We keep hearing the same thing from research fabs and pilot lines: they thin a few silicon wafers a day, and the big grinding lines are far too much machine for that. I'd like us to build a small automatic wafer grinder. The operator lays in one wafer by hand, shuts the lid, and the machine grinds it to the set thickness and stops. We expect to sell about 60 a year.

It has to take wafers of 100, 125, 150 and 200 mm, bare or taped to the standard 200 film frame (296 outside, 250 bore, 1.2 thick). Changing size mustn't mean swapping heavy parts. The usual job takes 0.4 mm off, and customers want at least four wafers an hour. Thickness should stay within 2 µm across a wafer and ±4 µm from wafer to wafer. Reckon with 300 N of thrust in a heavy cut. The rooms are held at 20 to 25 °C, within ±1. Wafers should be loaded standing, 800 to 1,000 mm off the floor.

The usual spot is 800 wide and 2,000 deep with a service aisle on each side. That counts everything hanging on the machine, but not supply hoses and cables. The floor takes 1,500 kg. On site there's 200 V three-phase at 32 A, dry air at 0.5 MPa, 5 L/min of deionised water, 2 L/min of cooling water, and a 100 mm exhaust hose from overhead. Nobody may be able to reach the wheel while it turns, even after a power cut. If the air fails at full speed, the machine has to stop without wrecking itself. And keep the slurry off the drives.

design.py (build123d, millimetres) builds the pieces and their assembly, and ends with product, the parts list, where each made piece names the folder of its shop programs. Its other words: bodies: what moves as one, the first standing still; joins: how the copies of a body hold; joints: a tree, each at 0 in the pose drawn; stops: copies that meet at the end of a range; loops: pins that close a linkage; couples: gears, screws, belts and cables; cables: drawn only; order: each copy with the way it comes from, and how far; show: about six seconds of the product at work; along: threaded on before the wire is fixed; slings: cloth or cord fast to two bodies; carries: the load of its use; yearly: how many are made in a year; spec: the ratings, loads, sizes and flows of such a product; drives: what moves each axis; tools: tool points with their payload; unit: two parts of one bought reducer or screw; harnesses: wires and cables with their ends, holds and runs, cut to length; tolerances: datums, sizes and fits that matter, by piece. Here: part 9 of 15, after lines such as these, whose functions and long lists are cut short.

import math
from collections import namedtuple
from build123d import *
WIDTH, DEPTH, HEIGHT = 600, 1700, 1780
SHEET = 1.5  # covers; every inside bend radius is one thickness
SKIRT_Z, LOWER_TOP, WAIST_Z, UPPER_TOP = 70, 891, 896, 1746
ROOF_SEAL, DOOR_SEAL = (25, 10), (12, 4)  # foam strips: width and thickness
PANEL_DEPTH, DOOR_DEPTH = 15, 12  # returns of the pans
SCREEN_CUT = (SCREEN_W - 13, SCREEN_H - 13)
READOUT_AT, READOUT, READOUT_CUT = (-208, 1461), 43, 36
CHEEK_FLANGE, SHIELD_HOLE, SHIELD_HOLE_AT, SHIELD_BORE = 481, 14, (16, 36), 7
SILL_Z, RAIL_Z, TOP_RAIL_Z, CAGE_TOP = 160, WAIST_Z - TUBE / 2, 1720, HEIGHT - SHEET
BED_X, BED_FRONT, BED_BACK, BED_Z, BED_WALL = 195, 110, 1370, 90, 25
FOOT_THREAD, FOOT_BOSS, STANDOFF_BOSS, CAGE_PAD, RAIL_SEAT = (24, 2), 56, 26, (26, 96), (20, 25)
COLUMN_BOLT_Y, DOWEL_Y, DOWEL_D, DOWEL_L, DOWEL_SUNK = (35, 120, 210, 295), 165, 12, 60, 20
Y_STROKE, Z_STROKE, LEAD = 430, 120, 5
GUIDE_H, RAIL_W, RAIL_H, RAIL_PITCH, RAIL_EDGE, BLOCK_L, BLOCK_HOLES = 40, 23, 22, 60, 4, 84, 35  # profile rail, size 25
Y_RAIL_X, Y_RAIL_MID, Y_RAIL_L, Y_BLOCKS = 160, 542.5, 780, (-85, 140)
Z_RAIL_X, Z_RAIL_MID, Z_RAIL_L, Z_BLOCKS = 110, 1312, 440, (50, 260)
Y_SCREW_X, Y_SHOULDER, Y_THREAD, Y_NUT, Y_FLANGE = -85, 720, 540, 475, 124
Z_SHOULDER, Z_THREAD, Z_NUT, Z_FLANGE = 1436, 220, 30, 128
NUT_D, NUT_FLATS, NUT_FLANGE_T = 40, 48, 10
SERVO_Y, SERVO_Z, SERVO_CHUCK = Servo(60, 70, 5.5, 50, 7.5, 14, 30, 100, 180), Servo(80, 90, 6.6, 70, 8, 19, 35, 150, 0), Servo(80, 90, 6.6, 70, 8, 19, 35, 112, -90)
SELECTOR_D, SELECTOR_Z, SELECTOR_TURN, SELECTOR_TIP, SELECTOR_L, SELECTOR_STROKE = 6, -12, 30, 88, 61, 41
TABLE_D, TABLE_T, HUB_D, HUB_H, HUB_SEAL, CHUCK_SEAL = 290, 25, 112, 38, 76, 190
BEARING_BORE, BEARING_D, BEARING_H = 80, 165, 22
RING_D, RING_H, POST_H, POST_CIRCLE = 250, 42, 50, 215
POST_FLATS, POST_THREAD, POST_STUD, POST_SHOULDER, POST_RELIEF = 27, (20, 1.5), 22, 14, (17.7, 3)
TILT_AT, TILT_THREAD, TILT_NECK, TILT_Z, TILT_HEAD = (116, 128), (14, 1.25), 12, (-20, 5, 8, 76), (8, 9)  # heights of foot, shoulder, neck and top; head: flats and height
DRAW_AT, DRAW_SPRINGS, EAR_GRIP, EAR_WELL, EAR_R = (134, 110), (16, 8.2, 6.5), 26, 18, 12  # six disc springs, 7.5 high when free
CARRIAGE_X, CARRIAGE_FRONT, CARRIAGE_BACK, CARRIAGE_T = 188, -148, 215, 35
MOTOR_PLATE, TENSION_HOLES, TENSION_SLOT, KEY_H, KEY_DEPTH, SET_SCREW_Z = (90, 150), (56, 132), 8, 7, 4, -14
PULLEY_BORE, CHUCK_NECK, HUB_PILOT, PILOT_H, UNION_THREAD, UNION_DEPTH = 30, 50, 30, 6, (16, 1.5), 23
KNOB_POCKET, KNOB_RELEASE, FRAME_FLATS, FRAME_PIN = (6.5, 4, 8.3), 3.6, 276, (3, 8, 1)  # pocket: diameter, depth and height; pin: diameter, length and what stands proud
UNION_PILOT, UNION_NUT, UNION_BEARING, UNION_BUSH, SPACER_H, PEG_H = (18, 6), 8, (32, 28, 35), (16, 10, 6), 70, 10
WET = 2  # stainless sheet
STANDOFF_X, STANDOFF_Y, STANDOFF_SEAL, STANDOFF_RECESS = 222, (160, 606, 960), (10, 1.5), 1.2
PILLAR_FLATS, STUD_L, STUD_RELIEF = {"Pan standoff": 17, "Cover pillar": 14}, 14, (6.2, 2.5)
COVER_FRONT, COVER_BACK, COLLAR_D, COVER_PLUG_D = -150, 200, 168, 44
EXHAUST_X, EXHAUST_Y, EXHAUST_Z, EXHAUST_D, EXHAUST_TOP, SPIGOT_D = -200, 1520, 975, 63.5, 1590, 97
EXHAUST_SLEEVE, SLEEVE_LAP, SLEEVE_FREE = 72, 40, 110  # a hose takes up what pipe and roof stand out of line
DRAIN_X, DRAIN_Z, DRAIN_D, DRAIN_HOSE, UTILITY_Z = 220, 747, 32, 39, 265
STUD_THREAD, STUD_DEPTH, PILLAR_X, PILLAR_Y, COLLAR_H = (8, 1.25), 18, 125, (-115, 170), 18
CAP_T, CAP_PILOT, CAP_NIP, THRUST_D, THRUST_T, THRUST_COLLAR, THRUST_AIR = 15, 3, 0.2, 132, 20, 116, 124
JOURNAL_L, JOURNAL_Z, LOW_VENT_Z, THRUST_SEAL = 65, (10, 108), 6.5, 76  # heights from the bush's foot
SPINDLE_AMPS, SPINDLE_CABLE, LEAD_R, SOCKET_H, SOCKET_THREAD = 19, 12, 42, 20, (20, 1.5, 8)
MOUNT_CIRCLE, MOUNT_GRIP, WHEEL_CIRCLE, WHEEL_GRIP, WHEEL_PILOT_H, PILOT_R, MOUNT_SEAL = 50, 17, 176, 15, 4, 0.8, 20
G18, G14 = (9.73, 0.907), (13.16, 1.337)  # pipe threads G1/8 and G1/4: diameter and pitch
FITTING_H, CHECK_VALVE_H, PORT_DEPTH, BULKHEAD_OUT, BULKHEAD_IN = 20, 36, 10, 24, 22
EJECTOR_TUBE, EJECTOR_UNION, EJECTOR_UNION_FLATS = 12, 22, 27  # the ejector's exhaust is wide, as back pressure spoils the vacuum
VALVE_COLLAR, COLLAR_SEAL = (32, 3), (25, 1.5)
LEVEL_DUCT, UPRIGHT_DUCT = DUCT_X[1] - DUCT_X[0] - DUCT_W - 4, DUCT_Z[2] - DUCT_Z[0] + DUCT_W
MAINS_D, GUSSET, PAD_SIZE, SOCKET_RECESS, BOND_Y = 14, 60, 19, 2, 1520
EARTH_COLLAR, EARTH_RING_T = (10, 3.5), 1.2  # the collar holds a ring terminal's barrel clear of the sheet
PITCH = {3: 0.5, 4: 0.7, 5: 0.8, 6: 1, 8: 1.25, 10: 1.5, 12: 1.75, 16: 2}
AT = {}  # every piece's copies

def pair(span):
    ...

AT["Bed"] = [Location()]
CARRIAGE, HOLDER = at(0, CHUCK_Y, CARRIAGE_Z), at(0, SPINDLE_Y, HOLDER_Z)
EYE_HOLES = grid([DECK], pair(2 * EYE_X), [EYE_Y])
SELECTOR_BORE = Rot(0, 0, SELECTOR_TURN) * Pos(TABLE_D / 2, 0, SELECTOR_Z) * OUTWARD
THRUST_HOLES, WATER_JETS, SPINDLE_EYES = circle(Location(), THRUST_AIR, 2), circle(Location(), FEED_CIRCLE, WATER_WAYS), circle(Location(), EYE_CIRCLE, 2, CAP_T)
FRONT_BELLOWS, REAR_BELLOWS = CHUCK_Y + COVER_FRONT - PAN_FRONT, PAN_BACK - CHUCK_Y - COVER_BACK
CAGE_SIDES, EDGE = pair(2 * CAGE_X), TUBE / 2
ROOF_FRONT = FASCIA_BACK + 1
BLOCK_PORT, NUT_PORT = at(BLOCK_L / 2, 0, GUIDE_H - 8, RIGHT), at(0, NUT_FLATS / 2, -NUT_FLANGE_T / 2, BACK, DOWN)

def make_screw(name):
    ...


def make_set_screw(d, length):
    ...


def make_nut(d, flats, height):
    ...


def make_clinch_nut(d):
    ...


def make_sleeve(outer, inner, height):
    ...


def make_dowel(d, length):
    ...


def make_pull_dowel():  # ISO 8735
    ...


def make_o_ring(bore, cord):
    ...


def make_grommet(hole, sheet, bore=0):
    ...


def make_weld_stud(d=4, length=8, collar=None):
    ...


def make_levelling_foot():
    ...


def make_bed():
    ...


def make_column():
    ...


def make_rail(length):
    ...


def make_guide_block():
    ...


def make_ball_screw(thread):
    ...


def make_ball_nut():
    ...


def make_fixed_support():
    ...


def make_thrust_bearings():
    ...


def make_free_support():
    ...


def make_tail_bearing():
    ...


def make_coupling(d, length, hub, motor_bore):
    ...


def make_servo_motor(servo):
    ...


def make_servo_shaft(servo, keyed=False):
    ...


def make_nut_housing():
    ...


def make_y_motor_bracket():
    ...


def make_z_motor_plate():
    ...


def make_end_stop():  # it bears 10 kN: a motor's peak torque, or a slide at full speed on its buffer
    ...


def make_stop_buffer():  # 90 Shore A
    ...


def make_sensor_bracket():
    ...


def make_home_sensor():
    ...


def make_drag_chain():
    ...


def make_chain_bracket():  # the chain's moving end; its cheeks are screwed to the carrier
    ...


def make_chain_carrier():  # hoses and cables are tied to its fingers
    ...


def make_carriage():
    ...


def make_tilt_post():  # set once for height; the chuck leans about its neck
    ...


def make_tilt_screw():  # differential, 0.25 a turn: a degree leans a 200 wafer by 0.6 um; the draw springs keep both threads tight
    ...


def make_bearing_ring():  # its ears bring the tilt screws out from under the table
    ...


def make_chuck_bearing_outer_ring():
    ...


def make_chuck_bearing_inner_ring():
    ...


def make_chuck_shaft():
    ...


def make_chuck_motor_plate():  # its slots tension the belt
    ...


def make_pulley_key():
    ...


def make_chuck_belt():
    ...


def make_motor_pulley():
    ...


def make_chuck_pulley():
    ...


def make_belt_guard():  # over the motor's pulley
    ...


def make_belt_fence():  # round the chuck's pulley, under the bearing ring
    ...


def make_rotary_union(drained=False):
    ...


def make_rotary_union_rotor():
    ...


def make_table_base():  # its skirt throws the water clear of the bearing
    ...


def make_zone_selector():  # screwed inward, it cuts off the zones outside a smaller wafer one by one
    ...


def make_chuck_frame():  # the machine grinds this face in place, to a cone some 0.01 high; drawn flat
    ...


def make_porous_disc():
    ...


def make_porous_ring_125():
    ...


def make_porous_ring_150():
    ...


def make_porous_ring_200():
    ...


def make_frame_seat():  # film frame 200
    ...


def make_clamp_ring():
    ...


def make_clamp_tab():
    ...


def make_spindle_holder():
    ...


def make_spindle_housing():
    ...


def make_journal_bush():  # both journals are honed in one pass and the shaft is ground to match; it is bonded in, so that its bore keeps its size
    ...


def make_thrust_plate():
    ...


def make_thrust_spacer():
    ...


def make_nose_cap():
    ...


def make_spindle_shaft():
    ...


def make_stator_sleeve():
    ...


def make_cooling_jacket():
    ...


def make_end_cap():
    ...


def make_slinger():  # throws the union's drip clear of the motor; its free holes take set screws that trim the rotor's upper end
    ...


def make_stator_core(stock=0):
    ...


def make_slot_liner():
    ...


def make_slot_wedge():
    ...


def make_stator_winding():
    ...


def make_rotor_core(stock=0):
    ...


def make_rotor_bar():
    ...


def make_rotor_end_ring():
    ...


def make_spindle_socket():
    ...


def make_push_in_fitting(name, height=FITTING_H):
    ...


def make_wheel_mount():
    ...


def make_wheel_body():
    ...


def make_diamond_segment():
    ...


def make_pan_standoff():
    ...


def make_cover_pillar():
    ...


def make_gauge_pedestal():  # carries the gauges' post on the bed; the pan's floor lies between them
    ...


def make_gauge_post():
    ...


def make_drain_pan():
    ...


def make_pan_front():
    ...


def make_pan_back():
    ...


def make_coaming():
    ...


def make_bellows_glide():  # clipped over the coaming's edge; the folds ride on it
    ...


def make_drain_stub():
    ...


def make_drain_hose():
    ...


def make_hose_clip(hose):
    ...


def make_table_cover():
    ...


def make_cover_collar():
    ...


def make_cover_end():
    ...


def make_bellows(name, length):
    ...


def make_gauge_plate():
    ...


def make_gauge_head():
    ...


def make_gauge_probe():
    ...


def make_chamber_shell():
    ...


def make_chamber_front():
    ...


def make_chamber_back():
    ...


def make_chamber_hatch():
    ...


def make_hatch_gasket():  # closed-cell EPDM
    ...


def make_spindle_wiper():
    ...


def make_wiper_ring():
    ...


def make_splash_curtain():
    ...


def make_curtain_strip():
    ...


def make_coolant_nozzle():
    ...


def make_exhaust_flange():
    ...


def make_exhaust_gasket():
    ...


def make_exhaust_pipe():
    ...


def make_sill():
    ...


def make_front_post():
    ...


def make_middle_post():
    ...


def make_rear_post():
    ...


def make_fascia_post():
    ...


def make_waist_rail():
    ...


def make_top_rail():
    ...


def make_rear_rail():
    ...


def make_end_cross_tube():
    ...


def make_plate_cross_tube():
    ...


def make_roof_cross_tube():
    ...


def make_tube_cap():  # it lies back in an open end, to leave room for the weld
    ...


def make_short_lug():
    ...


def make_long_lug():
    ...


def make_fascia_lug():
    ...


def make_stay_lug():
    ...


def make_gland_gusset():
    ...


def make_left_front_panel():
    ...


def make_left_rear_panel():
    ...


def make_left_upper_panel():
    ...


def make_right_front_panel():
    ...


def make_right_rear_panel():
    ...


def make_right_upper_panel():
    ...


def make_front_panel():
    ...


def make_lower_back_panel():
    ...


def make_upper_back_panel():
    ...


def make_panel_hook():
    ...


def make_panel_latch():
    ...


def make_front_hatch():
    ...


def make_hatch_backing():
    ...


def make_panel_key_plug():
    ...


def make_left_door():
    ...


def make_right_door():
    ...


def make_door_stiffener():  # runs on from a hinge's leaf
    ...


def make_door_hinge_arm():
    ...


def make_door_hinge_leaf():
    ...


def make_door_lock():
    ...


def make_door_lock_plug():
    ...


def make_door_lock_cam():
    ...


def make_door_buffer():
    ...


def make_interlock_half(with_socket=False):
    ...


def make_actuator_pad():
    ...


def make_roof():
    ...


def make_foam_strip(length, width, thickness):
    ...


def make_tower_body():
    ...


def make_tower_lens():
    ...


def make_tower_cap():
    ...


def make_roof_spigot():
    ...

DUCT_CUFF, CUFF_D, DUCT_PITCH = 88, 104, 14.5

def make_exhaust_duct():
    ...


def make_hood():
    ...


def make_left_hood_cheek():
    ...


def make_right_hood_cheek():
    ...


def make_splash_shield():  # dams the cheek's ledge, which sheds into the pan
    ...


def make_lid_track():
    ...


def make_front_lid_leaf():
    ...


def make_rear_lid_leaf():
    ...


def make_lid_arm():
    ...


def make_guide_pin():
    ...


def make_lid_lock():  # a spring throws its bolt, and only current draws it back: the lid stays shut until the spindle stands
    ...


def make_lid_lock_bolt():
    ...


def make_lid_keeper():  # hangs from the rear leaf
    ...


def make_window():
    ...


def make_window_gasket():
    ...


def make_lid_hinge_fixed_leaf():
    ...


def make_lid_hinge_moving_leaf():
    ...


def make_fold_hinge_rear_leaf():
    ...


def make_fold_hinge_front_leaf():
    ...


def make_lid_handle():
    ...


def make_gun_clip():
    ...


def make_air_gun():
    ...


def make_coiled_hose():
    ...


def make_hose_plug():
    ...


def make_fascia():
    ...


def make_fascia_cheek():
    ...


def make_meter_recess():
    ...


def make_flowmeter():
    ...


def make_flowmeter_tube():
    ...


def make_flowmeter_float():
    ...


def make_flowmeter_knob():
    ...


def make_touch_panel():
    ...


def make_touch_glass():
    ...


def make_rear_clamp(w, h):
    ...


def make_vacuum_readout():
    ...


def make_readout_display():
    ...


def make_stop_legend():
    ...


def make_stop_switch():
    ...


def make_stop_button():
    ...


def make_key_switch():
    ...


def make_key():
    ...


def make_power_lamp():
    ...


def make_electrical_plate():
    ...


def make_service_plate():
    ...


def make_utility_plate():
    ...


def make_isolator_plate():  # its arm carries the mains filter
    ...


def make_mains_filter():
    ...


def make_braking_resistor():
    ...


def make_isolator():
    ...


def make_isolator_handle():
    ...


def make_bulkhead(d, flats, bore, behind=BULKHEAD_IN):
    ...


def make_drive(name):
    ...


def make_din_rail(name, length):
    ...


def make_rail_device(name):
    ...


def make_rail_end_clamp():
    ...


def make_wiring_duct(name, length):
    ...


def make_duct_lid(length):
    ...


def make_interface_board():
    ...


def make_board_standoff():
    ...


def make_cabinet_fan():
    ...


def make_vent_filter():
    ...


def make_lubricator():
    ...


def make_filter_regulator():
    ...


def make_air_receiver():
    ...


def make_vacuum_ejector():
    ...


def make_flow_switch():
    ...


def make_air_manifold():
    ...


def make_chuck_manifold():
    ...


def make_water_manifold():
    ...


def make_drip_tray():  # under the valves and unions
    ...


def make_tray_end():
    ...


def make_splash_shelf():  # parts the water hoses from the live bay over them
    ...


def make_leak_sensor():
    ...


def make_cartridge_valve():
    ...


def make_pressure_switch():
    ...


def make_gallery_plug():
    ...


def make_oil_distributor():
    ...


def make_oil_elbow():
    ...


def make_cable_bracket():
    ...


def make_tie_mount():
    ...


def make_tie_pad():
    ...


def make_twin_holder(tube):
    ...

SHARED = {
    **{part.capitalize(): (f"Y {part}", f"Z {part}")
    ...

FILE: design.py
def placed(name, piece):
    return [place * piece for use in SHARED.get(name, [name]) for place in AT[use]]


if __name__ == "__main__":
    assembly = Compound(children=[
        *placed("Bed", make_bed()),  # Bed
        *placed("Levelling foot", make_levelling_foot()),  # Levelling foot
        *placed("Foot nut", make_nut(24, 36, 12)),  # Foot nut
        *placed("Column", make_column()),  # Column
        *placed("Column dowel", make_pull_dowel()),  # Column dowel
        *placed("Y rail", make_rail(Y_RAIL_L)),  # Y rail
        *placed("Y block", make_guide_block()),  # Y block
        *placed("Z rail", make_rail(Z_RAIL_L)),  # Z rail
        *placed("Z block", make_guide_block()),  # Z block
        *placed("Y ball screw", make_ball_screw(Y_THREAD)),  # Y ball screw
        *placed("Y ball nut", make_ball_nut()),  # Y ball nut
        *placed("Z ball screw", make_ball_screw(Z_THREAD)),  # Z ball screw
        *placed("Z ball nut", make_ball_nut()),  # Z ball nut
        *placed("Fixed support", make_fixed_support()),  # Fixed support
        *placed("Thrust bearings", make_thrust_bearings()),  # Thrust bearings
        *placed("Free support", make_free_support()),  # Free support
        *placed("Tail bearing", make_tail_bearing()),  # Tail bearing
        *placed("Lock nut", make_nut(20, 30, 6)),  # Lock nut
        *placed("Y coupling", make_coupling(40, 44, 14, SERVO_Y.shaft)),  # Y coupling
        *placed("Z coupling", make_coupling(49, 59, 22, SERVO_Z.shaft)),  # Z coupling
        *placed("Y motor", make_servo_motor(SERVO_Y)),  # Y motor
        *placed("Y motor shaft", make_servo_shaft(SERVO_Y)),  # Y motor shaft
        *placed("Z motor", make_servo_motor(SERVO_Z)),  # Z motor
        *placed("Z motor shaft", make_servo_shaft(SERVO_Z)),  # Z motor shaft
        *placed("Nut housing", make_nut_housing()),  # Nut housing
        *placed("Y motor bracket", make_y_motor_bracket()),  # Y motor bracket
        *placed("Z motor plate", make_z_motor_plate()),  # Z motor plate
        *placed("End stop", make_end_stop()),  # End stop
        *placed("Stop buffer", make_stop_buffer()),  # Stop buffer
        *placed("Sensor bracket", make_sensor_bracket()),  # Sensor bracket
        *placed("Home sensor", make_home_sensor()),  # Home sensor
        *placed("Sensor nut", make_nut(8, 13, 4)),  # Sensor nut
        *placed("Drag chain", make_drag_chain()),  # Drag chain
        *placed("Chain bracket", make_chain_bracket()),  # Chain bracket
        *placed("Chain carrier", make_chain_carrier()),  # Chain carrier
        *placed("Carriage", make_carriage()),  # Carriage
        *placed("Tilt post", make_tilt_post()),  # Tilt post
        *placed("Post nut", make_nut(20, 30, 10)),  # Post nut
        *placed("Tilt screw", make_tilt_screw()),  # Tilt screw
        *placed("Draw spring", make_sleeve(*DRAW_SPRINGS)),  # Draw spring
        *placed("Bearing ring", make_bearing_ring()),  # Bearing ring
        *placed("Chuck bearing outer ring", make_chuck_bearing_outer_ring()),  # Chuck bearing outer ring
        *placed("Chuck bearing inner ring", make_chuck_bearing_inner_ring()),  # Chuck bearing inner ring
        *placed("Chuck shaft", make_chuck_shaft()),  # Chuck shaft
        *placed("Pulley key", make_pulley_key()),  # Pulley key
        *placed("Chuck pulley", make_chuck_pulley()),  # Chuck pulley
        *placed("Motor pulley", make_motor_pulley()),  # Motor pulley
        *placed("Pulley set screw", make_set_screw(5, 5)),  # Pulley set screw
        *placed("Chuck belt", make_chuck_belt()),  # Chuck belt
        *placed("Belt guard", make_belt_guard()),  # Belt guard
        *placed("Belt fence", make_belt_fence()),  # Belt fence
        *placed("Chuck motor", make_servo_motor(SERVO_CHUCK)),  # Chuck motor
        *placed("Chuck motor shaft", make_servo_shaft(SERVO_CHUCK, keyed=True)),  # Chuck motor shaft
        *placed("Chuck motor plate", make_chuck_motor_plate()),  # Chuck motor plate
        *placed("Vacuum union", make_rotary_union()),  # Vacuum union
        *placed("Vacuum union rotor", make_rotary_union_rotor()),  # Vacuum union rotor
        *placed("Table base", make_table_base()),  # Table base
        *placed("Zone selector", make_zone_selector()),  # Zone selector
        *placed("Selector O-ring", make_o_ring(4.2, 1)),  # Selector O-ring
        *placed("Hub O-ring", make_o_ring(HUB_SEAL, 2)),  # Hub O-ring
        *placed("Chuck O-ring", make_o_ring(CHUCK_SEAL, 2)),  # Chuck O-ring
        *placed("Chuck frame", make_chuck_frame()),  # Chuck frame
        *placed("Porous disc", make_porous_disc()),  # Porous disc
        *placed("Porous ring 125", make_porous_ring_125()),  # Porous ring 125
        *placed("Porous ring 150", make_porous_ring_150()),  # Porous ring 150
        *placed("Porous ring 200", make_porous_ring_200()),  # Porous ring 200
        *placed("Frame seat", make_frame_seat()),  # Frame seat
        *placed("Frame pin", make_dowel(*FRAME_PIN[:2])),  # Frame pin
        *placed("Clamp ring", make_clamp_ring()),  # Clamp ring
        *placed("Clamp tab", make_clamp_tab()),  # Clamp tab
        *placed("Spindle holder", make_spindle_holder()),  # Spindle holder
        *placed("Spindle housing", make_spindle_housing()),  # Spindle housing
        *placed("Journal bush", make_journal_bush()),  # Journal bush
        *placed("Thrust plate", make_thrust_plate()),  # Thrust plate
        *placed("Thrust spacer", make_thrust_spacer()),  # Thrust spacer
        *placed("Thrust pin", make_dowel(3, 60)),  # Thrust pin
        *placed("Thrust O-ring", make_o_ring(THRUST_SEAL, 2)),  # Thrust O-ring
        *placed("Nose cap", make_nose_cap()),  # Nose cap
        *placed("Spindle shaft", make_spindle_shaft()),  # Spindle shaft
        *placed("Stator sleeve", make_stator_sleeve()),  # Stator sleeve
        *placed("Jacket O-ring", make_o_ring(145, 3)),  # Jacket O-ring
        *placed("Cooling jacket", make_cooling_jacket()),  # Cooling jacket
        *placed("End cap", make_end_cap()),  # End cap
        *placed("Spindle socket", make_spindle_socket()),  # Spindle socket
        *placed("Stator core", make_stator_core()),  # Stator core
        *placed("Slot liner", make_slot_liner()),  # Slot liner
        *placed("Slot wedge", make_slot_wedge()),  # Slot wedge
        *placed("Stator winding", make_stator_winding()),  # Stator winding
        *placed("Rotor core", make_rotor_core()),  # Rotor core
        *placed("Rotor bar", make_rotor_bar()),  # Rotor bar
        *placed("Rotor end ring", make_rotor_end_ring()),  # Rotor end ring
        *placed("Spindle fitting", make_push_in_fitting("Line fitting")),  # Spindle fitting
        *placed("Water union", make_rotary_union(drained=True)),  # Water union
        *placed("Water union rotor", make_rotary_union_rotor()),  # Water union rotor
        *placed("Union spacer", make_sleeve(10, 5.3, SPACER_H)),  # Union spacer
        *placed("Union peg", make_sleeve(10, 5.3, PEG_H)),  # Union peg
        *placed("Union bush", make_sleeve(*UNION_BUSH)),  # Union bush
        *placed("Slinger", make_slinger()),  # Slinger
        *placed("Slinger screw", make_set_screw(4, 8)),  # Slinger screw
        *placed("Balance screw", make_set_screw(6, 8)),  # Balance screw
        *placed("Wheel mount", make_wheel_mount()),  # Wheel mount
        *placed("Mount plug", make_set_screw(5, 6)),  # Mount plug
        *placed("Mount O-ring", make_o_ring(MOUNT_SEAL, 2)),  # Mount O-ring
        *placed("Wheel body", make_wheel_body()),  # Wheel body
        *placed("Diamond segment", make_diamond_segment()),  # Diamond segment
        *placed("Pan standoff", make_pan_standoff()),  # Pan standoff
        *placed("Standoff O-ring", make_o_ring(*STANDOFF_SEAL)),  # Standoff O-ring
        *placed("Sheet nut", make_clinch_nut(4)),  # Sheet nut
        *placed("Drain pan", make_drain_pan()),  # Drain pan
        *placed("Pan front", make_pan_front()),  # Pan front
        *placed("Pan back", make_pan_back()),  # Pan back
        *placed("Coaming", make_coaming()),  # Coaming
        *placed("Bellows glide", make_bellows_glide()),  # Bellows glide
        *placed("Drain stub", make_drain_stub()),  # Drain stub
        *placed("Drain hose", make_drain_hose()),  # Drain hose
        *placed("Hose clip", make_hose_clip(DRAIN_HOSE)),  # Hose clip
        *placed("Cover pillar", make_cover_pillar()),  # Cover pillar
        *placed("Table cover", make_table_cover()),  # Table cover
        *placed("Cover collar", make_cover_collar()),  # Cover collar
        *placed("Cover plug", make_grommet(COVER_PLUG_D, WET)),  # Cover plug
        *placed("Cover end", make_cover_end()),  # Cover end
        *placed("Front bellows", make_bellows("Front bellows", FRONT_BELLOWS)),  # Front bellows
        *placed("Rear bellows", make_bellows("Rear bellows", REAR_BELLOWS)),  # Rear bellows
        *placed("Gauge post", make_gauge_post()),  # Gauge post
        *placed("Gauge pedestal", make_gauge_pedestal()),  # Gauge pedestal
        *placed("Gauge plate", make_gauge_plate()),  # Gauge plate
        *placed("Gauge head", make_gauge_head()),  # Gauge head
        *placed("Gauge probe", make_gauge_probe()),  # Gauge probe
        *placed("Chamber shell", make_chamber_shell()),  # Chamber shell
        *placed("Chamber front", make_chamber_front()),  # Chamber front
        *placed("Chamber back", make_chamber_back()),  # Chamber back
        *placed("Chamber hatch", make_chamber_hatch()),  # Chamber hatch
        *placed("Hatch gasket", make_hatch_gasket()),  # Hatch gasket
        *placed("Spindle wiper", make_spindle_wiper()),  # Spindle wiper
        *placed("Wiper ring", make_wiper_ring()),  # Wiper ring
        *placed("Splash curtain", make_splash_curtain()),  # Splash curtain
        *placed("Curtain strip", make_curtain_strip()),  # Curtain strip
        *placed("Coolant nozzle", make_coolant_nozzle()),  # Coolant nozzle
        *placed("Nozzle union", make_bulkhead(16, 19, 8)),  # Nozzle union
        *placed("Probe union", make_bulkhead(12, 14, 4)),  # Probe union
        *placed("Probe union nut", make_nut(12, 14, 4)),  # Probe union nut
        *placed("Leak union", make_bulkhead(14, 17, 6)),  # Leak union
        *placed("Leak union nut", make_nut(14, 17, 4)),  # Leak union nut
        *placed("Ejector union", make_bulkhead(EJECTOR_UNION, EJECTOR_UNION_FLATS, EJECTOR_TUBE)),  # Ejector union
        *placed("Ejector union nut", make_nut(EJECTOR_UNION, EJECTOR_UNION_FLATS, 4)),  # Ejector union nut
        *placed("Gauge gland", make_bulkhead(12, 14, 6.2, 7)),  # Gauge gland
        *placed("Gauge gland nut", make_nut(12, 14, 3)),  # Gauge gland nut
        *placed("Exhaust gasket", make_exhaust_gasket()),  # Exhaust gasket
        *placed("Exhaust flange", make_exhaust_flange()),  # Exhaust flange
        *placed("Exhaust pipe", make_exhaust_pipe()),  # Exhaust pipe
        *placed("Sill", make_sill()),  # Sill
        *placed("Front post", make_front_post()),  # Front post
        *placed("Middle post", make_middle_post()),  # Middle post
        *placed("Rear post", make_rear_post()),  # Rear post
        *placed("Fascia post", make_fascia_post()),  # Fascia post
        *placed("Waist rail", make_waist_rail()),  # Waist rail
        *placed("Top rail", make_top_rail()),  # Top rail
        *placed("Rear rail", make_rear_rail()),  # Rear rail
        *placed("End cross tube", make_end_cross_tube()),  # End cross tube
        *placed("Plate cross tube", make_plate_cross_tube()),  # Plate cross tube
        *placed("Roof cross tube", make_roof_cross_tube()),  # Roof cross tube
        *placed("Short lug", make_short_lug()),  # Short lug
        *placed("Long lug", make_long_lug()),  # Long lug
        *placed("Stay lug", make_stay_lug()),  # Stay lug
        *placed("Gland gusset", make_gland_gusset()),  # Gland gusset
        *placed("Tube cap", make_tube_cap()),  # Tube cap
        *placed("Earth stud", make_weld_stud(6, 12, EARTH_COLLAR)),  # Earth stud
        *placed("Earth nut", make_nut(6, 10, 5.2)),  # Earth nut
        *placed("Left front panel", make_left_front_panel()),  # Left front panel
        *placed("Right front panel", make_right_front_panel()),  # Right front panel
        *placed("Left rear panel", make_left_rear_panel()),  # Left rear panel
        *placed("Right rear panel", make_right_rear_panel()),  # Right rear panel
        *placed("Left upper panel", make_left_upper_panel()),  # Left upper panel
        *placed("Right upper panel", make_right_upper_panel()),  # Right upper panel
        *placed("Front panel", make_front_panel()),  # Front panel
        *placed("Lower back panel", make_lower_back_panel()),  # Lower back panel
        *placed("Upper back panel", make_upper_back_panel()),  # Upper back panel
        *placed("Panel hook", make_panel_hook()),  # Panel hook
        *placed("Panel latch", make_panel_latch()),  # Panel latch
        *placed("Front hatch", make_front_hatch()),  # Front hatch
        *placed("Hatch backing", make_hatch_backing()),  # Hatch backing
        *placed("Hatch stud", make_weld_stud()),  # Hatch stud
        *placed("Hatch nut", make_nut(4, 7, 3.2)),  # Hatch nut
        *placed("Panel key plug", make_panel_key_plug()),  # Panel key plug
        *placed("Panel nut M12", make_nut(12, 16, 3)),  # Panel nut M12
        *placed("Left door", make_left_door()),  # Left door

        *placed("Right door", make_right_door()),  # Right door
        *placed("Door stiffener", make_door_stiffener()),  # Door stiffener
        *placed("Door hinge arm", make_door_hinge_arm()),  # Door hinge arm
        *placed("Door hinge leaf", make_door_hinge_leaf()),  # Door hinge leaf
        *placed("Door lock", make_door_lock()),  # Door lock
        *placed("Door lock plug", make_door_lock_plug()),  # Door lock plug
        *placed("Door lock cam", make_door_lock_cam()),  # Door lock cam
        *placed("Panel nut M16", make_nut(16, 20, 3)),  # Panel nut M16
        *placed("Door buffer", make_door_buffer()),  # Door buffer
        *placed("Door seal", make_foam_strip(UPPER_TOP - WAIST_Z, *DOOR_SEAL)),  # Door seal
        *placed("Door switch", make_interlock_half(with_socket=True)),  # Door switch
        *placed("Door actuator", make_interlock_half()),  # Door actuator
        *placed("Actuator pad", make_actuator_pad()),  # Actuator pad
        *placed("Roof", make_roof()),  # Roof
        *placed("Side roof seal", make_foam_strip(DEPTH - PANEL_DEPTH - ROOF_FRONT, *ROOF_SEAL)),  # Side roof seal
        *placed("Rear roof seal", make_foam_strip(WIDTH - 4 * SHEET, *ROOF_SEAL)),  # Rear roof seal
        *placed("Tower body", make_tower_body()),  # Tower body
        *placed("Green lens", make_tower_lens()),  # Green lens
        *placed("Amber lens", make_tower_lens()),  # Amber lens
        *placed("Red lens", make_tower_lens()),  # Red lens
        *placed("Tower cap", make_tower_cap()),  # Tower cap
        *placed("Panel nut M22", make_nut(22, 27, 5)),  # Panel nut M22
        *placed("Roof spigot", make_roof_spigot()),  # Roof spigot
        *placed("Exhaust duct", make_exhaust_duct()),  # Exhaust duct
        *placed("Duct clip", make_hose_clip(CUFF_D)),  # Duct clip
        *placed("Exhaust sleeve", make_sleeve(EXHAUST_SLEEVE, EXHAUST_D, SLEEVE_FREE + 2 * SLEEVE_LAP)),  # Exhaust sleeve
        *placed("Sleeve clip", make_hose_clip(EXHAUST_SLEEVE)),  # Sleeve clip
        *placed("Hood", make_hood()),  # Hood
        *placed("Left hood cheek", make_left_hood_cheek()),  # Left hood cheek
        *placed("Right hood cheek", make_right_hood_cheek()),  # Right hood cheek
        *placed("Splash shield", make_splash_shield()),  # Splash shield
        *placed("Shield grommet", make_grommet(SHIELD_HOLE, SHEET, SHIELD_BORE)),  # Shield grommet
        *placed("Shield plug", make_grommet(SHIELD_HOLE, SHEET)),  # Shield plug
        *placed("Lid track", make_lid_track()),  # Lid track
        *placed("Front lid leaf", make_front_lid_leaf()),  # Front lid leaf
        *placed("Rear lid leaf", make_rear_lid_leaf()),  # Rear lid leaf
        *placed("Lid arm", make_lid_arm()),  # Lid arm
        *placed("Guide pin", make_guide_pin()),  # Guide pin
        *placed("Lid hinge fixed leaf", make_lid_hinge_fixed_leaf()),  # Lid hinge fixed leaf
        *placed("Lid hinge moving leaf", make_lid_hinge_moving_leaf()),  # Lid hinge moving leaf
        *placed("Fold hinge rear leaf", make_fold_hinge_rear_leaf()),  # Fold hinge rear leaf
        *placed("Fold hinge front leaf", make_fold_hinge_front_leaf()),  # Fold hinge front leaf
        *placed("Window", make_window()),  # Window
        *placed("Window gasket", make_window_gasket()),  # Window gasket
        *placed("Weld stud", make_weld_stud()),  # Weld stud
        *placed("Stud nut", make_nut(4, 7, 3.2)),  # Stud nut
        *placed("Lid handle", make_lid_handle()),  # Lid handle
        *placed("Lid switch", make_interlock_half(with_socket=True)),  # Lid switch
        *placed("Lid actuator", make_interlock_half()),  # Lid actuator
        *placed("Lid lock", make_lid_lock()),  # Lid lock
        *placed("Lid lock bolt", make_lid_lock_bolt()),  # Lid lock bolt
        *placed("Lid lock stud", make_weld_stud(5, 10)),  # Lid lock stud
        *placed("Lid lock nut", make_nut(5, 8, 4.7)),  # Lid lock nut
        *placed("Lid keeper", make_lid_keeper()),  # Lid keeper
        *placed("Hood nut", make_clinch_nut(5)),  # Hood nut
        *placed("Gun clip", make_gun_clip()),  # Gun clip
        *placed("Air gun", make_air_gun()),  # Air gun
        *placed("Coiled hose", make_coiled_hose()),  # Coiled hose
        *placed("Hose plug", make_hose_plug()),  # Hose plug
        *placed("Fascia", make_fascia()),  # Fascia
        *placed("Fascia cheek", make_fascia_cheek()),  # Fascia cheek
        *placed("Fascia lug", make_fascia_lug()),  # Fascia lug
        *placed("Meter recess", make_meter_recess()),  # Meter recess
        *placed("Recess stud", make_weld_stud()),  # Recess stud
        *placed("Recess nut", make_nut(4, 7, 3.2)),  # Recess nut
        *placed("Flowmeter", make_flowmeter()),  # Flowmeter
        *placed("Flowmeter tube", make_flowmeter_tube()),  # Flowmeter tube
        *placed("Flowmeter float", make_flowmeter_float()),  # Flowmeter float
        *placed("Flowmeter knob", make_flowmeter_knob()),  # Flowmeter knob
        *placed("Touch panel", make_touch_panel()),  # Touch panel
        *placed("Touch glass", make_touch_glass()),  # Touch glass
        *placed("Touch panel clamp", make_rear_clamp(*SCREEN_CUT)),  # Touch panel clamp
        *placed("Vacuum readout", make_vacuum_readout()),  # Vacuum readout
        *placed("Readout display", make_readout_display()),  # Readout display
        *placed("Readout clamp", make_rear_clamp(READOUT_CUT, READOUT_CUT)),  # Readout clamp
        *placed("Stop legend", make_stop_legend()),  # Stop legend
        *placed("Stop switch", make_stop_switch()),  # Stop switch
        *placed("Stop button", make_stop_button()),  # Stop button
        *placed("Key switch", make_key_switch()),  # Key switch
        *placed("Key", make_key()),  # Key
        *placed("Power lamp", make_power_lamp()),  # Power lamp
        *placed("Electrical plate", make_electrical_plate()),  # Electrical plate
        *placed("Service plate", make_service_plate()),  # Service plate
        *placed("Utility plate", make_utility_plate()),  # Utility plate
        *placed("Isolator plate", make_isolator_plate()),  # Isolator plate
        *placed("Isolator", make_isolator()),  # Isolator
        *placed("Isolator handle", make_isolator_handle()),  # Isolator handle
        *placed("Mains filter", make_mains_filter()),  # Mains filter
        *placed("Braking resistor", make_braking_resistor()),  # Braking resistor
        *placed("Mains gland", make_bulkhead(25, 30, MAINS_D, 10)),  # Mains gland
        *placed("Gland nut", make_nut(25, 30, 4)),  # Gland nut
        *placed("Bulkhead union", make_bulkhead(20, 24, 10)),  # Bulkhead union
        *placed("Bulkhead nut", make_nut(20, 24, 4)),  # Bulkhead nut
        *placed("Small bulkhead union", make_bulkhead(16, 19, 8)),  # Small bulkhead union
        *placed("Small bulkhead nut", make_nut(16, 19, 4)),  # Small bulkhead nut
        *placed("Spindle inverter", make_drive("Spindle inverter")),  # Spindle inverter
        *placed("Large servo drive", make_drive("Large servo drive")),  # Large servo drive
        *placed("Small servo drive", make_drive("Small servo drive")),  # Small servo drive
        *placed("Long DIN rail", make_din_rail("Long DIN rail", 320)),  # Long DIN rail
        *placed("Short DIN rail", make_din_rail("Short DIN rail", 220)),  # Short DIN rail
        *placed("Level duct", make_wiring_duct("Level duct", LEVEL_DUCT)),  # Level duct
        *placed("Upright duct", make_wiring_duct("Upright duct", UPRIGHT_DUCT)),  # Upright duct
        *placed("Level duct lid", make_duct_lid(LEVEL_DUCT)),  # Level duct lid
        *placed("Upright duct lid", make_duct_lid(UPRIGHT_DUCT)),  # Upright duct lid
        *placed("Main breaker", make_rail_device("Main breaker")),  # Main breaker
        *placed("Servo breaker", make_rail_device("Servo breaker")),  # Servo breaker
        *placed("Control breaker", make_rail_device("Control breaker")),  # Control breaker
        *placed("Contactor", make_rail_device("Contactor")),  # Contactor
        *placed("Safety relay", make_rail_device("Safety relay")),  # Safety relay
        *placed("Power supply", make_rail_device("Power supply")),  # Power supply
        *placed("Controller", make_rail_device("Controller")),  # Controller
        *placed("IO module", make_rail_device("IO module")),  # IO module
        *placed("Supply terminals", make_rail_device("Supply terminals")),  # Supply terminals
        *placed("Earth terminals", make_rail_device("Earth terminals")),  # Earth terminals
        *placed("Rail end clamp", make_rail_end_clamp()),  # Rail end clamp
        *placed("Rail clamp screw", make_set_screw(4, 16)),  # Rail clamp screw
        *placed("Interface board", make_interface_board()),  # Interface board
        *placed("Board standoff", make_board_standoff()),  # Board standoff
        *placed("Cabinet fan", make_cabinet_fan()),  # Cabinet fan
        *placed("Vent filter", make_vent_filter()),  # Vent filter
        *placed("Lubricator", make_lubricator()),  # Lubricator
        *placed("Filter regulator", make_filter_regulator()),  # Filter regulator
        *placed("Air receiver", make_air_receiver()),  # Air receiver
        *placed("Check valve", make_push_in_fitting("Line fitting", CHECK_VALVE_H)),  # Check valve
        *placed("Air valve", make_cartridge_valve()),  # Air valve
        *placed("Vacuum ejector", make_vacuum_ejector()),  # Vacuum ejector
        *placed("Water valve", make_cartridge_valve()),  # Water valve
        *placed("Valve O-ring", make_o_ring(5, 1.5)),  # Valve O-ring
        *placed("Collar O-ring", make_o_ring(*COLLAR_SEAL)),  # Collar O-ring
        *placed("Drip tray", make_drip_tray()),  # Drip tray
        *placed("Tray end", make_tray_end()),  # Tray end
        *placed("Splash shelf", make_splash_shelf()),  # Splash shelf
        *placed("Leak sensor", make_leak_sensor()),  # Leak sensor
        *placed("Pressure switch", make_pressure_switch()),  # Pressure switch
        *placed("Flow switch", make_flow_switch()),  # Flow switch
        *placed("Air manifold", make_air_manifold()),  # Air manifold
        *placed("Chuck manifold", make_chuck_manifold()),  # Chuck manifold
        *placed("Water manifold", make_water_manifold()),  # Water manifold
        *placed("Gallery plug", make_gallery_plug()),  # Gallery plug
        *placed("Inlet fitting", make_push_in_fitting("Inlet fitting")),  # Inlet fitting
        *placed("Push-in fitting", make_push_in_fitting("Line fitting")),  # Push-in fitting
        *placed("Gun fitting", make_push_in_fitting("Gun fitting")),  # Gun fitting
        *placed("Pilot fitting", make_push_in_fitting("Pilot fitting")),  # Pilot fitting
        *placed("Oil distributor", make_oil_distributor()),  # Oil distributor
        *placed("Oil elbow", make_oil_elbow()),  # Oil elbow
        *placed("Hose holder", make_twin_holder(8)),  # Hose holder
        *placed("Tube holder", make_twin_holder(4)),  # Tube holder
        *placed("Cable holder", make_twin_holder(7)),  # Cable holder
        *placed("Cable bracket", make_cable_bracket()),  # Cable bracket
        *placed("Cable bracket screw", make_screw("Cable bracket screw")),  # Cable bracket screw
        *placed("Tie mount", make_tie_mount()),  # Tie mount
        *placed("Tie pad", make_tie_pad()),  # Tie pad
        *placed("Column screw", make_screw("Column screw")),  # Column screw
        *placed("Rail screw", make_screw("Y rail screw")),  # Rail screw
        *placed("Block screw", make_screw("Y block screw")),  # Block screw
        *placed("Support screw", make_screw("Y support screw")),  # Support screw
        *placed("Axis screw", make_screw("Y nut screw")),  # Axis screw
        *placed("Housing screw", make_screw("Y housing screw")),  # Housing screw
        *placed("Y motor screw", make_screw("Y motor screw")),  # Y motor screw
        *placed("Z plate screw", make_screw("Z plate screw")),  # Z plate screw
        *placed("End stop screw", make_screw("End stop screw")),  # End stop screw
        *placed("Sensor screw", make_screw("Sensor screw")),  # Sensor screw
        *placed("Chain screw", make_screw("Chain screw")),  # Chain screw
        *placed("Carrier screw", make_screw("Carrier screw")),  # Carrier screw
        *placed("Chain bracket screw", make_screw("Chain bracket screw")),  # Chain bracket screw
        *placed("Post screw", make_screw("Post screw")),  # Post screw
        *placed("Draw screw", make_screw("Draw screw")),  # Draw screw
        *placed("Outer ring screw", make_screw("Outer ring screw")),  # Outer ring screw
        *placed("Inner ring screw", make_screw("Inner ring screw")),  # Inner ring screw
        *placed("Chuck motor screw", make_screw("Chuck motor screw")),  # Chuck motor screw
        *placed("Button screw", make_screw("Guard screw")),  # Button screw
        *placed("Vacuum union screw", make_screw("Vacuum union screw")),  # Vacuum union screw
        *placed("Table screw", make_screw("Table screw")),  # Table screw
        *placed("Chuck screw", make_screw("Chuck screw")),  # Chuck screw
        *placed("Frame seat screw", make_screw("Frame seat screw")),  # Frame seat screw
        *placed("Tab screw", make_screw("Tab screw")),  # Tab screw
        *placed("Clamp knob", make_screw("Clamp knob")),  # Clamp knob
        *placed("Nose screw", make_screw("Nose screw")),  # Nose screw
        *placed("Tie screw", make_screw("Tie screw")),  # Tie screw
        *placed("Water union screw", make_screw("Water union screw")),  # Water union screw
        *placed("Spindle screw", make_screw("Spindle screw")),  # Spindle screw
        *placed("Mount screw", make_screw("Mount screw")),  # Mount screw
        *placed("Wheel screw", make_screw("Wheel screw")),  # Wheel screw
        *placed("Pan screw", make_screw("Pan screw")),  # Pan screw
        *placed("Cover screw", make_screw("Cover screw")),  # Cover screw
        *placed("Short wet screw", make_screw("Inner bellows screw")),  # Short wet screw
        *placed("Wet screw", make_screw("Outer bellows screw")),  # Wet screw
        *placed("Gauge plate screw", make_screw("Gauge plate screw")),  # Gauge plate screw
        *placed("Gauge screw", make_screw("Gauge screw")),  # Gauge screw
        *placed("Gauge post screw", make_screw("Gauge post screw")),  # Gauge post screw
        *placed("Pedestal screw", make_screw("Pedestal screw")),  # Pedestal screw
        *placed("Hatch screw", make_screw("Hatch screw")),  # Hatch screw
        *placed("Exhaust screw", make_screw("Exhaust screw")),  # Exhaust screw
        *placed("Cage screw", make_screw("Cage screw")),  # Cage screw
        *placed("Latch screw", make_screw("Latch screw")),  # Latch screw
        *placed("Panel peg", make_screw("Panel peg")),  # Panel peg
        *placed("Door hinge screw", make_screw("Door hinge screw")),  # Door hinge screw
        *placed("Cam screw", make_screw("Cam screw")),  # Cam screw
        *placed("Device screw", make_screw("Door switch screw")),  # Device screw
        *placed("Plate screw", make_screw("Roof screw")),  # Plate screw
        *placed("Hood screw", make_screw("Hood screw")),  # Hood screw
        *placed("Handle screw", make_screw("Handle screw")),  # Handle screw
        *placed("Fascia screw", make_screw("Fascia screw")),  # Fascia screw
        *placed("Duct and rail screw", make_screw("DIN rail screw")),  # Duct and rail screw
        *placed("Board screw", make_screw("Board screw")),  # Board screw
        *placed("Lubricator screw", make_screw("Lubricator screw")),  # Lubricator screw
        *placed("Ejector screw", make_screw("Ejector screw")),  # Ejector screw
        *placed("Manifold screw", make_screw("Manifold screw")),  # Manifold screw
        *placed("Distributor screw", make_screw("Distributor screw")),  # Distributor screw
        *placed("Holder screw", make_screw("Hose holder screw")),  # Holder screw
        *placed("Receiver screw", make_screw("Receiver screw")),  # Receiver screw
        *placed("Shelf screw", make_screw("Shelf screw")),  # Shelf screw
    ])

# ---------------------------------------------------------------- pieces


def thread(is_male, d, pitch, start, end):
    return {"male": is_male, "d": d, "pitch": pitch, "from": [round(v, 3) for v in start], "to": [round(v, 3) for v in end]}


def male(d, pitch, z0, z1, x=0, y=0):
    return thread(True, d, pitch, (x, y, z0), (x, y, z1))


def female(d, pitch, z0, z1, x=0, y=0):
    return thread(False, d, pitch, (x, y, z0), (x, y, z1))

def threads_at(piece, name, d, pitch, z0, z1):
    """Tapped holes in a piece, one at each copy of the named one."""
    own = AT[piece][0].inverse()
    return [thread(False, d, pitch, *[(own * place * Pos(0, 0, z)).position for z in (z0, z1)]) for place in AT[name]]


def port_thread(place, d, pitch, depth):
    return thread(False, d, pitch, place.position, (place * Pos(0, 0, -depth)).position)


def made(material, finish, **more):
    return {"material": material, "finish": finish, **more}


def bought(name, material, finish, grams, *threads, **more):
    return {"bought": name, "material": material, "finish": finish, "grams": grams, **({"threads": list(threads)} if threads else {}), **more}


def panel_nut(d, pitch, height):
    return bought(f"panel nut M{d} x {pitch}", "brass, nickel plated", "nickel", round(d * height / 12), female(d, pitch, 0, height))


def bulkhead(kind, d, tube):
    return bought(f"bulkhead {kind} union M{d} x 1, tube {tube}", STAINLESS, "steel", round(0.15 * d * d), male(d, 1, 0, -BULKHEAD_IN))


def bulkhead_nut(d):
    return bought(f"bulkhead nut M{d} x 1, stainless", STAINLESS, "steel", round(d * d / 70), female(d, 1, 0, 4))


def rail_device(name, grams):
    return bought(name, "PA6-GF30 V0", "light grey plastic", grams)


IRON, STEEL, PANEL, GALVANISED = "cast iron GJL-300", "mild steel S235", "steel DC01", "galvanised steel DX51D"
STAINLESS, ALUMINIUM, ALUMINA, CORE_STEEL = "stainless steel 304", "aluminium 6061-T6", "ceramic Al2O3", "electrical steel M270-35A"
LIGHT, DARK, CASTING, BRUSHED, POROUS = "#b4b0a8 paint", "#2f2f35 paint", "#6f7479 paint", "stainless steel", "#30353d plastic"
Y_GUIDE, Z_GUIDE = (f"profile rail and carriage 25, standard, {length} long, 26.5 kN" for length in (Y_RAIL_L, Z_RAIL_L))
Y_SCREW, Z_SCREW = (f"ball screw and nut 25 x 5, ground C3, thread {length} long, 16.9 kN" for length in (Y_THREAD, Z_THREAD))
FIXED_SUPPORT, FREE_SUPPORT = "fixed screw support BK20, block 88 x 60, axis 34 high", "free screw support BF20, block 88 x 60, axis 34 high"
Y_MOTOR = "AC servo motor 0.4 kW, 1.27 N m, 3000 rpm, flange 60, plain shaft 14"
Z_MOTOR = "AC servo motor with brake 0.75 kW, 2.39 N m, 3000 rpm, flange 80, plain shaft 19"  # order the brake of 3.8 N m: the head's weight gives 1.05
CHUCK_MOTOR = "AC servo motor 0.75 kW, 2.39 N m, 3000 rpm, flange 80, keyed shaft 19"
CHUCK_BEARING = "bolted crossed roller bearing 80 x 165 x 22, static 50.9 kN"
DRAG_CHAIN = "drag chain 18 x 37 inside, R 48, travel 430"
VACUUM_UNION, WATER_UNION = "rotary union for vacuum and water, M16 x 1.5, pilot 18, tube 8", "rotary union for water, 10000 rpm, M16 x 1.5, pilot 18, tube 8, with leak port"
GAUGE = "contact height gauge, range 1.8 mm, with air lift actuator"
DOOR_HINGE, DOOR_LOCK = "concealed cabinet hinge, weld-on leaf, pin 4", "quarter-turn cam lock 16 x 18, with drop lever"
LID_HINGE, FOLD_HINGE = "piano hinge 38 x 1, 560 long, stainless, undrilled", "piano hinge 21 x 1, 520 long, stainless, undrilled"
INTERLOCK, ACTUATOR = "coded magnetic safety switch 36 x 26, 2 NC, 24 V, shut within 5 mm, plug M8", "coded actuator 36 x 26 for a safety switch"
GUARD_LOCK = "guard lock with solenoid actuator, sprung bolt 8, stroke 8, holds 2000 N, 24 V 6 W to release, 2 NC, IP67, plug M12"
LIGHT_TOWER = "light tower 30 mm, 3 segments, LED 24 V"
BLOW_GUN = "blow gun with coiled hose 6 x 4 and plug"
FLOWMETER = "variable-area flowmeter 0.5 to 5 L/min, with needle valve and low-flow reed contact 24 V, plug M8, tube 8"
TOUCH_PANEL = "touch panel 10.4 inch, cut-out 285 x 197, 24 V"
VACUUM_SWITCH = "digital vacuum and pressure switch -0.1 to 1 MPa, stainless diaphragm for water and air, 24 V, with panel adapter"
EMERGENCY_STOP = "emergency stop button 22 mm, tall head 39, twist release, 2 NC in one block"
KEY_SWITCH = "key switch 22 mm, 2 positions, 1 NO in one block, with two keys on a ring"
ISOLATOR = "main isolator switch 3-pole 32 A, 22 mm hole, lockable"
BLOCK_THREADS = [female(6, 1, GUIDE_H, GUIDE_H - 8, x, y) for x in pair(BLOCK_HOLES) for y in pair(BLOCK_HOLES)] + [port_thread(BLOCK_PORT, 6, 1, 7)]
PILLAR_STUD = male(*STUD_THREAD, -STUD_RELIEF[1], -STUD_L)
STEEL_STUD = bought("weld stud M4 x 8, ISO 13918 PT, steel 4.8", STEEL, "steel", 1, male(4, 0.7, 0.8, 8))
STAINLESS_STUD = bought("weld stud M4 x 8, ISO 13918 PT, stainless A2", STAINLESS, "steel", 1, male(4, 0.7, 0.8, 8))
WAY_COVER = bought("bellows way cover 400 x 75, 12 folds with guide frames, 54 to 630 long, with screw lips", "rubber coated fabric", "black rubber", 900, flexible=True)
M4_NUT = {"bought": "ISO4032 M4"}
A2 = {"material": STAINLESS, "finish": BRUSHED}  # fasteners that the slurry reaches
WET_SCREWS = [f"{use} screw" for use in ("Table", "Chuck", "Frame seat", "Tab", "Nose", "Mount", "Wheel", "Pan", "Cover", "Inner bellows", "Outer bellows", "Gauge post", "Gauge plate", "Gauge",
                                         "Chamber", "Hatch", "Wiper", "Curtain", "Exhaust", "Hood", "Handle")]

PIECES = {
    # Bed and column
    "Bed": made(IRON, CASTING, threads=threads_at("Bed", "Levelling foot", *FOOT_THREAD, BED_Z, SILL_Z - EDGE) + threads_at("Bed", "Pan standoff", *STUD_THREAD, 0, -STUD_DEPTH)),
    "Levelling foot": bought("levelling foot M24 x 2, steel base 120, 2000 kg", "steel", "zinc steel", 2100, male(*FOOT_THREAD, 42, 150)),
    "Foot nut": {"bought": "ISO4035 M24x2"},
    "Column": made(IRON, CASTING),
    "Column dowel": bought(f"hardened dowel pin {DOWEL_D} m6 x {DOWEL_L}, steel, tapped for a puller, ISO 8735", "bearing steel", "ground steel", 50),
    # Y and Z slides
    "Y rail": bought(Y_GUIDE, "bearing steel", "ground steel", 2500),
    "Y block": bought(Y_GUIDE, "bearing steel", "ground steel", 510, *BLOCK_THREADS),
    "Z rail": bought(Z_GUIDE, "bearing steel", "ground steel", 1410),
    "Z block": bought(Z_GUIDE, "bearing steel", "ground steel", 510, *BLOCK_THREADS),
    "Y ball screw": bought(Y_SCREW, "bearing steel", "bright steel", 2120, male(25, LEAD, 0, Y_THREAD), male(20, 1, -53, -38)),
    "Y ball nut": bought(Y_SCREW, "bearing steel", "grey steel", 368, female(25, LEAD, -NUT_FLANGE_T, 41), port_thread(NUT_PORT, 6, 1, 7)),
    "Z ball screw": bought(Z_SCREW, "bearing steel", "bright steel", 990, male(25, LEAD, 0, Z_THREAD), male(20, 1, -53, -38)),
    "Z ball nut": bought(Z_SCREW, "bearing steel", "grey steel", 368, female(25, LEAD, -NUT_FLANGE_T, 41), port_thread(NUT_PORT, 6, 1, 7)),
    "Y fixed support": bought(FIXED_SUPPORT, "steel C45", "blackened steel", 1035),
    "Y thrust bearings": bought(FIXED_SUPPORT, "bearing steel", "ground steel", 123),
    "Z fixed support": bought(FIXED_SUPPORT, "steel C45", "blackened steel", 1035),
    "Z thrust bearings": bought(FIXED_SUPPORT, "bearing steel", "ground steel", 123),
    "Y free support": bought(FREE_SUPPORT, "steel C45", "blackened steel", 686),
    "Y tail bearing": bought(FREE_SUPPORT, "bearing steel", "ground steel", 70),
    "Z free support": bought(FREE_SUPPORT, "steel C45", "blackened steel", 686),
    "Z tail bearing": bought(FREE_SUPPORT, "bearing steel", "ground steel", 70),
    "Y lock nut": bought("bearing lock nut M20 x 1", "steel C45", "blackened steel", 22, female(20, 1, 0, 6)),
    "Z lock nut": bought("bearing lock nut M20 x 1", "steel C45", "blackened steel", 22, female(20, 1, 0, 6)),
    "Y coupling": bought("bellows coupling 10 N m, 40 x 44, clamp hubs, bores 14 and 17", "aluminium hubs, stainless steel bellows", "aluminium", 94),
    "Z coupling": bought("bellows coupling 15 N m, 49 x 59, clamp hubs, bores 19 and 17", "aluminium hubs, stainless steel bellows", "aluminium", 215),
    "Y motor": bought(Y_MOTOR, "aluminium and steel", "black paint", 1131),
    "Y motor shaft": bought(Y_MOTOR, "steel C45", "steel", 169),
    "Z motor": bought(Z_MOTOR, "aluminium and steel", "black paint", 2506),
    "Z motor shaft": bought(Z_MOTOR, "steel C45", "steel", 374),
    "Nut housing": made("steel C45", "blackened steel"),
    "Y motor bracket": made(ALUMINIUM, "aluminium"),
    "Z motor plate": made(ALUMINIUM, "aluminium"),
    "End stop": made("steel C45", "blackened steel"),
    "Stop buffer": made("rubber PU", "black rubber"),
    "Sensor bracket": made(STAINLESS, BRUSHED),
    "Home sensor": bought("inductive sensor M8, quasi-flush, 4 mm, PNP 24 V, plug M8", "brass, nickel plated", "nickel", 12, male(8, 1, 0, -35)),
    "Sensor nut": {"bought": "ISO4035 M8x1"},
    "Drag chain": bought(DRAG_CHAIN, "pa6 glass filled", "black plastic", 175),
    "Chain bracket": bought(DRAG_CHAIN, "pa6 glass filled", "black plastic", 20),
    "Chain carrier": made(ALUMINIUM, "aluminium"),
    # Chuck unit
    "Carriage": made(IRON, CASTING, threads=[*[hole for post in ("Tilt post", "Tilt screw") for hole in threads_at("Carriage", post, *POST_THREAD, 0, -CARRIAGE_T)],
                                             *threads_at("Carriage", "Cover pillar", *STUD_THREAD, 0, -STUD_DEPTH), *[port_thread(CARRIAGE.inverse() * eye, 10, 1.5, 19) for eye in EYE_HOLES]]),
    "Tilt post": made("stainless steel 303", BRUSHED, threads=[male(*POST_THREAD, -POST_STUD, POST_SHOULDER - POST_RELIEF[1])]),
    "Post nut": {"bought": "ISO4035 M20x1.5"},
    "Tilt screw": made("phosphor bronze", "bronze", threads=[male(*POST_THREAD, *TILT_Z[:2]), male(*TILT_THREAD, *TILT_Z[2:])]),
    "Draw spring": bought("stack of 6 disc springs 16 x 8.2 x 0.9, DIN 2093", "spring steel", "blackened steel", 6),  # 650 N as fitted
    "Bearing ring": made(STAINLESS, BRUSHED, threads=threads_at("Bearing ring", "Tilt screw", *TILT_THREAD, POST_H, POST_H + EAR_GRIP)),
    "Chuck bearing outer ring": bought(CHUCK_BEARING, "bearing steel", "ground steel", 1479),
    "Chuck bearing inner ring": bought(CHUCK_BEARING, "bearing steel", "ground steel", 1121, *threads_at("Chuck bearing inner ring", "Inner ring screw", 5, 0.8, -32, -32 - BEARING_H)),
    "Chuck shaft": made(STAINLESS, BRUSHED),
    "Pulley key": bought("parallel key 8 x 7 x 20, DIN 6885 A", "steel C45", "steel", 8),
    "Chuck pulley": bought("timing pulley HTD 5M, 72 teeth, 15 mm belt, bore 30, keyway", "aluminium", "aluminium", 440, thread(False, 5, 0.8, (0, PULLEY_BORE / 2, SET_SCREW_Z), (0, CHUCK_NECK / 2, SET_SCREW_Z))),
    "Motor pulley": bought("timing pulley HTD 5M, 24 teeth, 15 mm belt, bore 19, keyway", "aluminium", "aluminium", 50, thread(False, 5, 0.8, (0, SERVO_CHUCK.shaft / 2, SET_SCREW_Z), (0, 16, SET_SCREW_Z))),
    "Pulley set screw": {"bought": "ISO4026 M5x5"},
    "Chuck belt": bought("timing belt round-tooth 5 mm, 15 wide, endless, 550 long, 110 teeth", "rubber", "black rubber", 28, flexible=True),
    "Belt guard": made(STAINLESS, BRUSHED),
    "Belt fence": made(STAINLESS, BRUSHED),
    "Chuck motor": bought(CHUCK_MOTOR, "aluminium and steel", "black paint", 2088),
    "Chuck motor shaft": bought(CHUCK_MOTOR, "steel C45", "steel", 312),
    "Chuck motor plate": made(ALUMINIUM, "aluminium"),
    "Vacuum union": bought(VACUUM_UNION, "aluminium", "aluminium", 230),
    "Vacuum union rotor": bought(VACUUM_UNION, "stainless steel", "steel", 130, male(*UNION_THREAD, -5, -17)),
    "Union peg": bought(f"spacer sleeve 10 x 5.3 x {PEG_H}", "aluminium", "aluminium", 1.5),
    "Table base": made(STAINLESS, BRUSHED, threads=[port_thread(SELECTOR_BORE, 8, 1.25, SELECTOR_STROKE + 5)]),
    "Zone selector": made("PEEK", "#b8a88a plastic", threads=[male(8, 1.25, SELECTOR_L - 9, SELECTOR_L)]),
    "Selector O-ring": {"bought": "ORING 4.2x1"},
    "Hub O-ring": {"bought": f"ORING {HUB_SEAL}x2"},
    "Chuck O-ring": {"bought": f"ORING {CHUCK_SEAL}x2"},
    "Chuck frame": made(ALUMINA, "#b9b6ad plastic"),
    "Porous disc": made(ALUMINA, POROUS),
    "Porous ring 125": made(ALUMINA, POROUS),
    "Porous ring 150": made(ALUMINA, POROUS),
    "Porous ring 200": made(ALUMINA, POROUS),
    "Frame seat": made(ALUMINIUM, "black anodised aluminium"),
    "Frame pin": {"bought": "ISO2338 {}x{}".format(*FRAME_PIN), **A2},
    "Clamp ring": made(ALUMINIUM, "black anodised aluminium"),
    "Clamp tab": made(STAINLESS, BRUSHED),
    # Grinding head
    "Spindle holder": made(IRON, CASTING),
    "Spindle housing": made(STAINLESS, BRUSHED),
    "Journal bush": made("bronze CuSn12", "bronze"),
    "Thrust plate": made("bronze CuSn12", "bronze"),
    "Thrust spacer": made(STAINLESS, "ground steel"),
    "Thrust pin": {"bought": "ISO2338 3x60"},
    "Thrust O-ring": {"bought": f"ORING {THRUST_SEAL}x2"},
    "Nose cap": made(STAINLESS, BRUSHED),
    "Spindle shaft": made("stainless steel 420", "ground steel"),
    "Stator sleeve": made(STAINLESS, BRUSHED),
    "Jacket O-ring": {"bought": "ORING 145x3"},
    "Cooling jacket": made(STAINLESS, BRUSHED),
    "End cap": made(STAINLESS, BRUSHED, threads=[port_thread(eye, 8, PITCH[8], CAP_T) for eye in SPINDLE_EYES]),
    "Stator core": made(CORE_STEEL, "steel"),
    "Slot liner": made("aramid paper", "#e8dcc0 plastic"),
    "Slot wedge": made("G10 laminate", "#b9c48f plastic"),
    "Stator winding": made("copper winding", "copper"),
    "Rotor core": made(CORE_STEEL, "steel"),
    "Rotor bar": made("copper ETP", "copper"),
    "Rotor end ring": made("copper CuCr1Zr", "copper"),
    "Spindle fitting": bought("push-in fitting R1/8, tube 8", "stainless steel", "steel", 15, male(*G18, 0, -5)),
    "Spindle socket": bought("M23 power socket, 28 A, 630 V, solder cups, earth pin on its shell, thread M20 x 1.5", "brass, nickel plated", "nickel", 50, male(*SOCKET_THREAD[:2], 0, -SOCKET_THREAD[2])),
    "Water union": bought(WATER_UNION, "aluminium", "aluminium", 230),
    "Water union rotor": bought(WATER_UNION, "stainless steel", "steel", 130, male(*UNION_THREAD, -5, -17)),
    "Union spacer": bought(f"spacer sleeve 10 x 5.3 x {SPACER_H}", "aluminium", "aluminium", 11),
    "Union bush": bought("rubber bush 16 x 10 x 6, 40 Shore A", "rubber EPDM", "black rubber", 1),
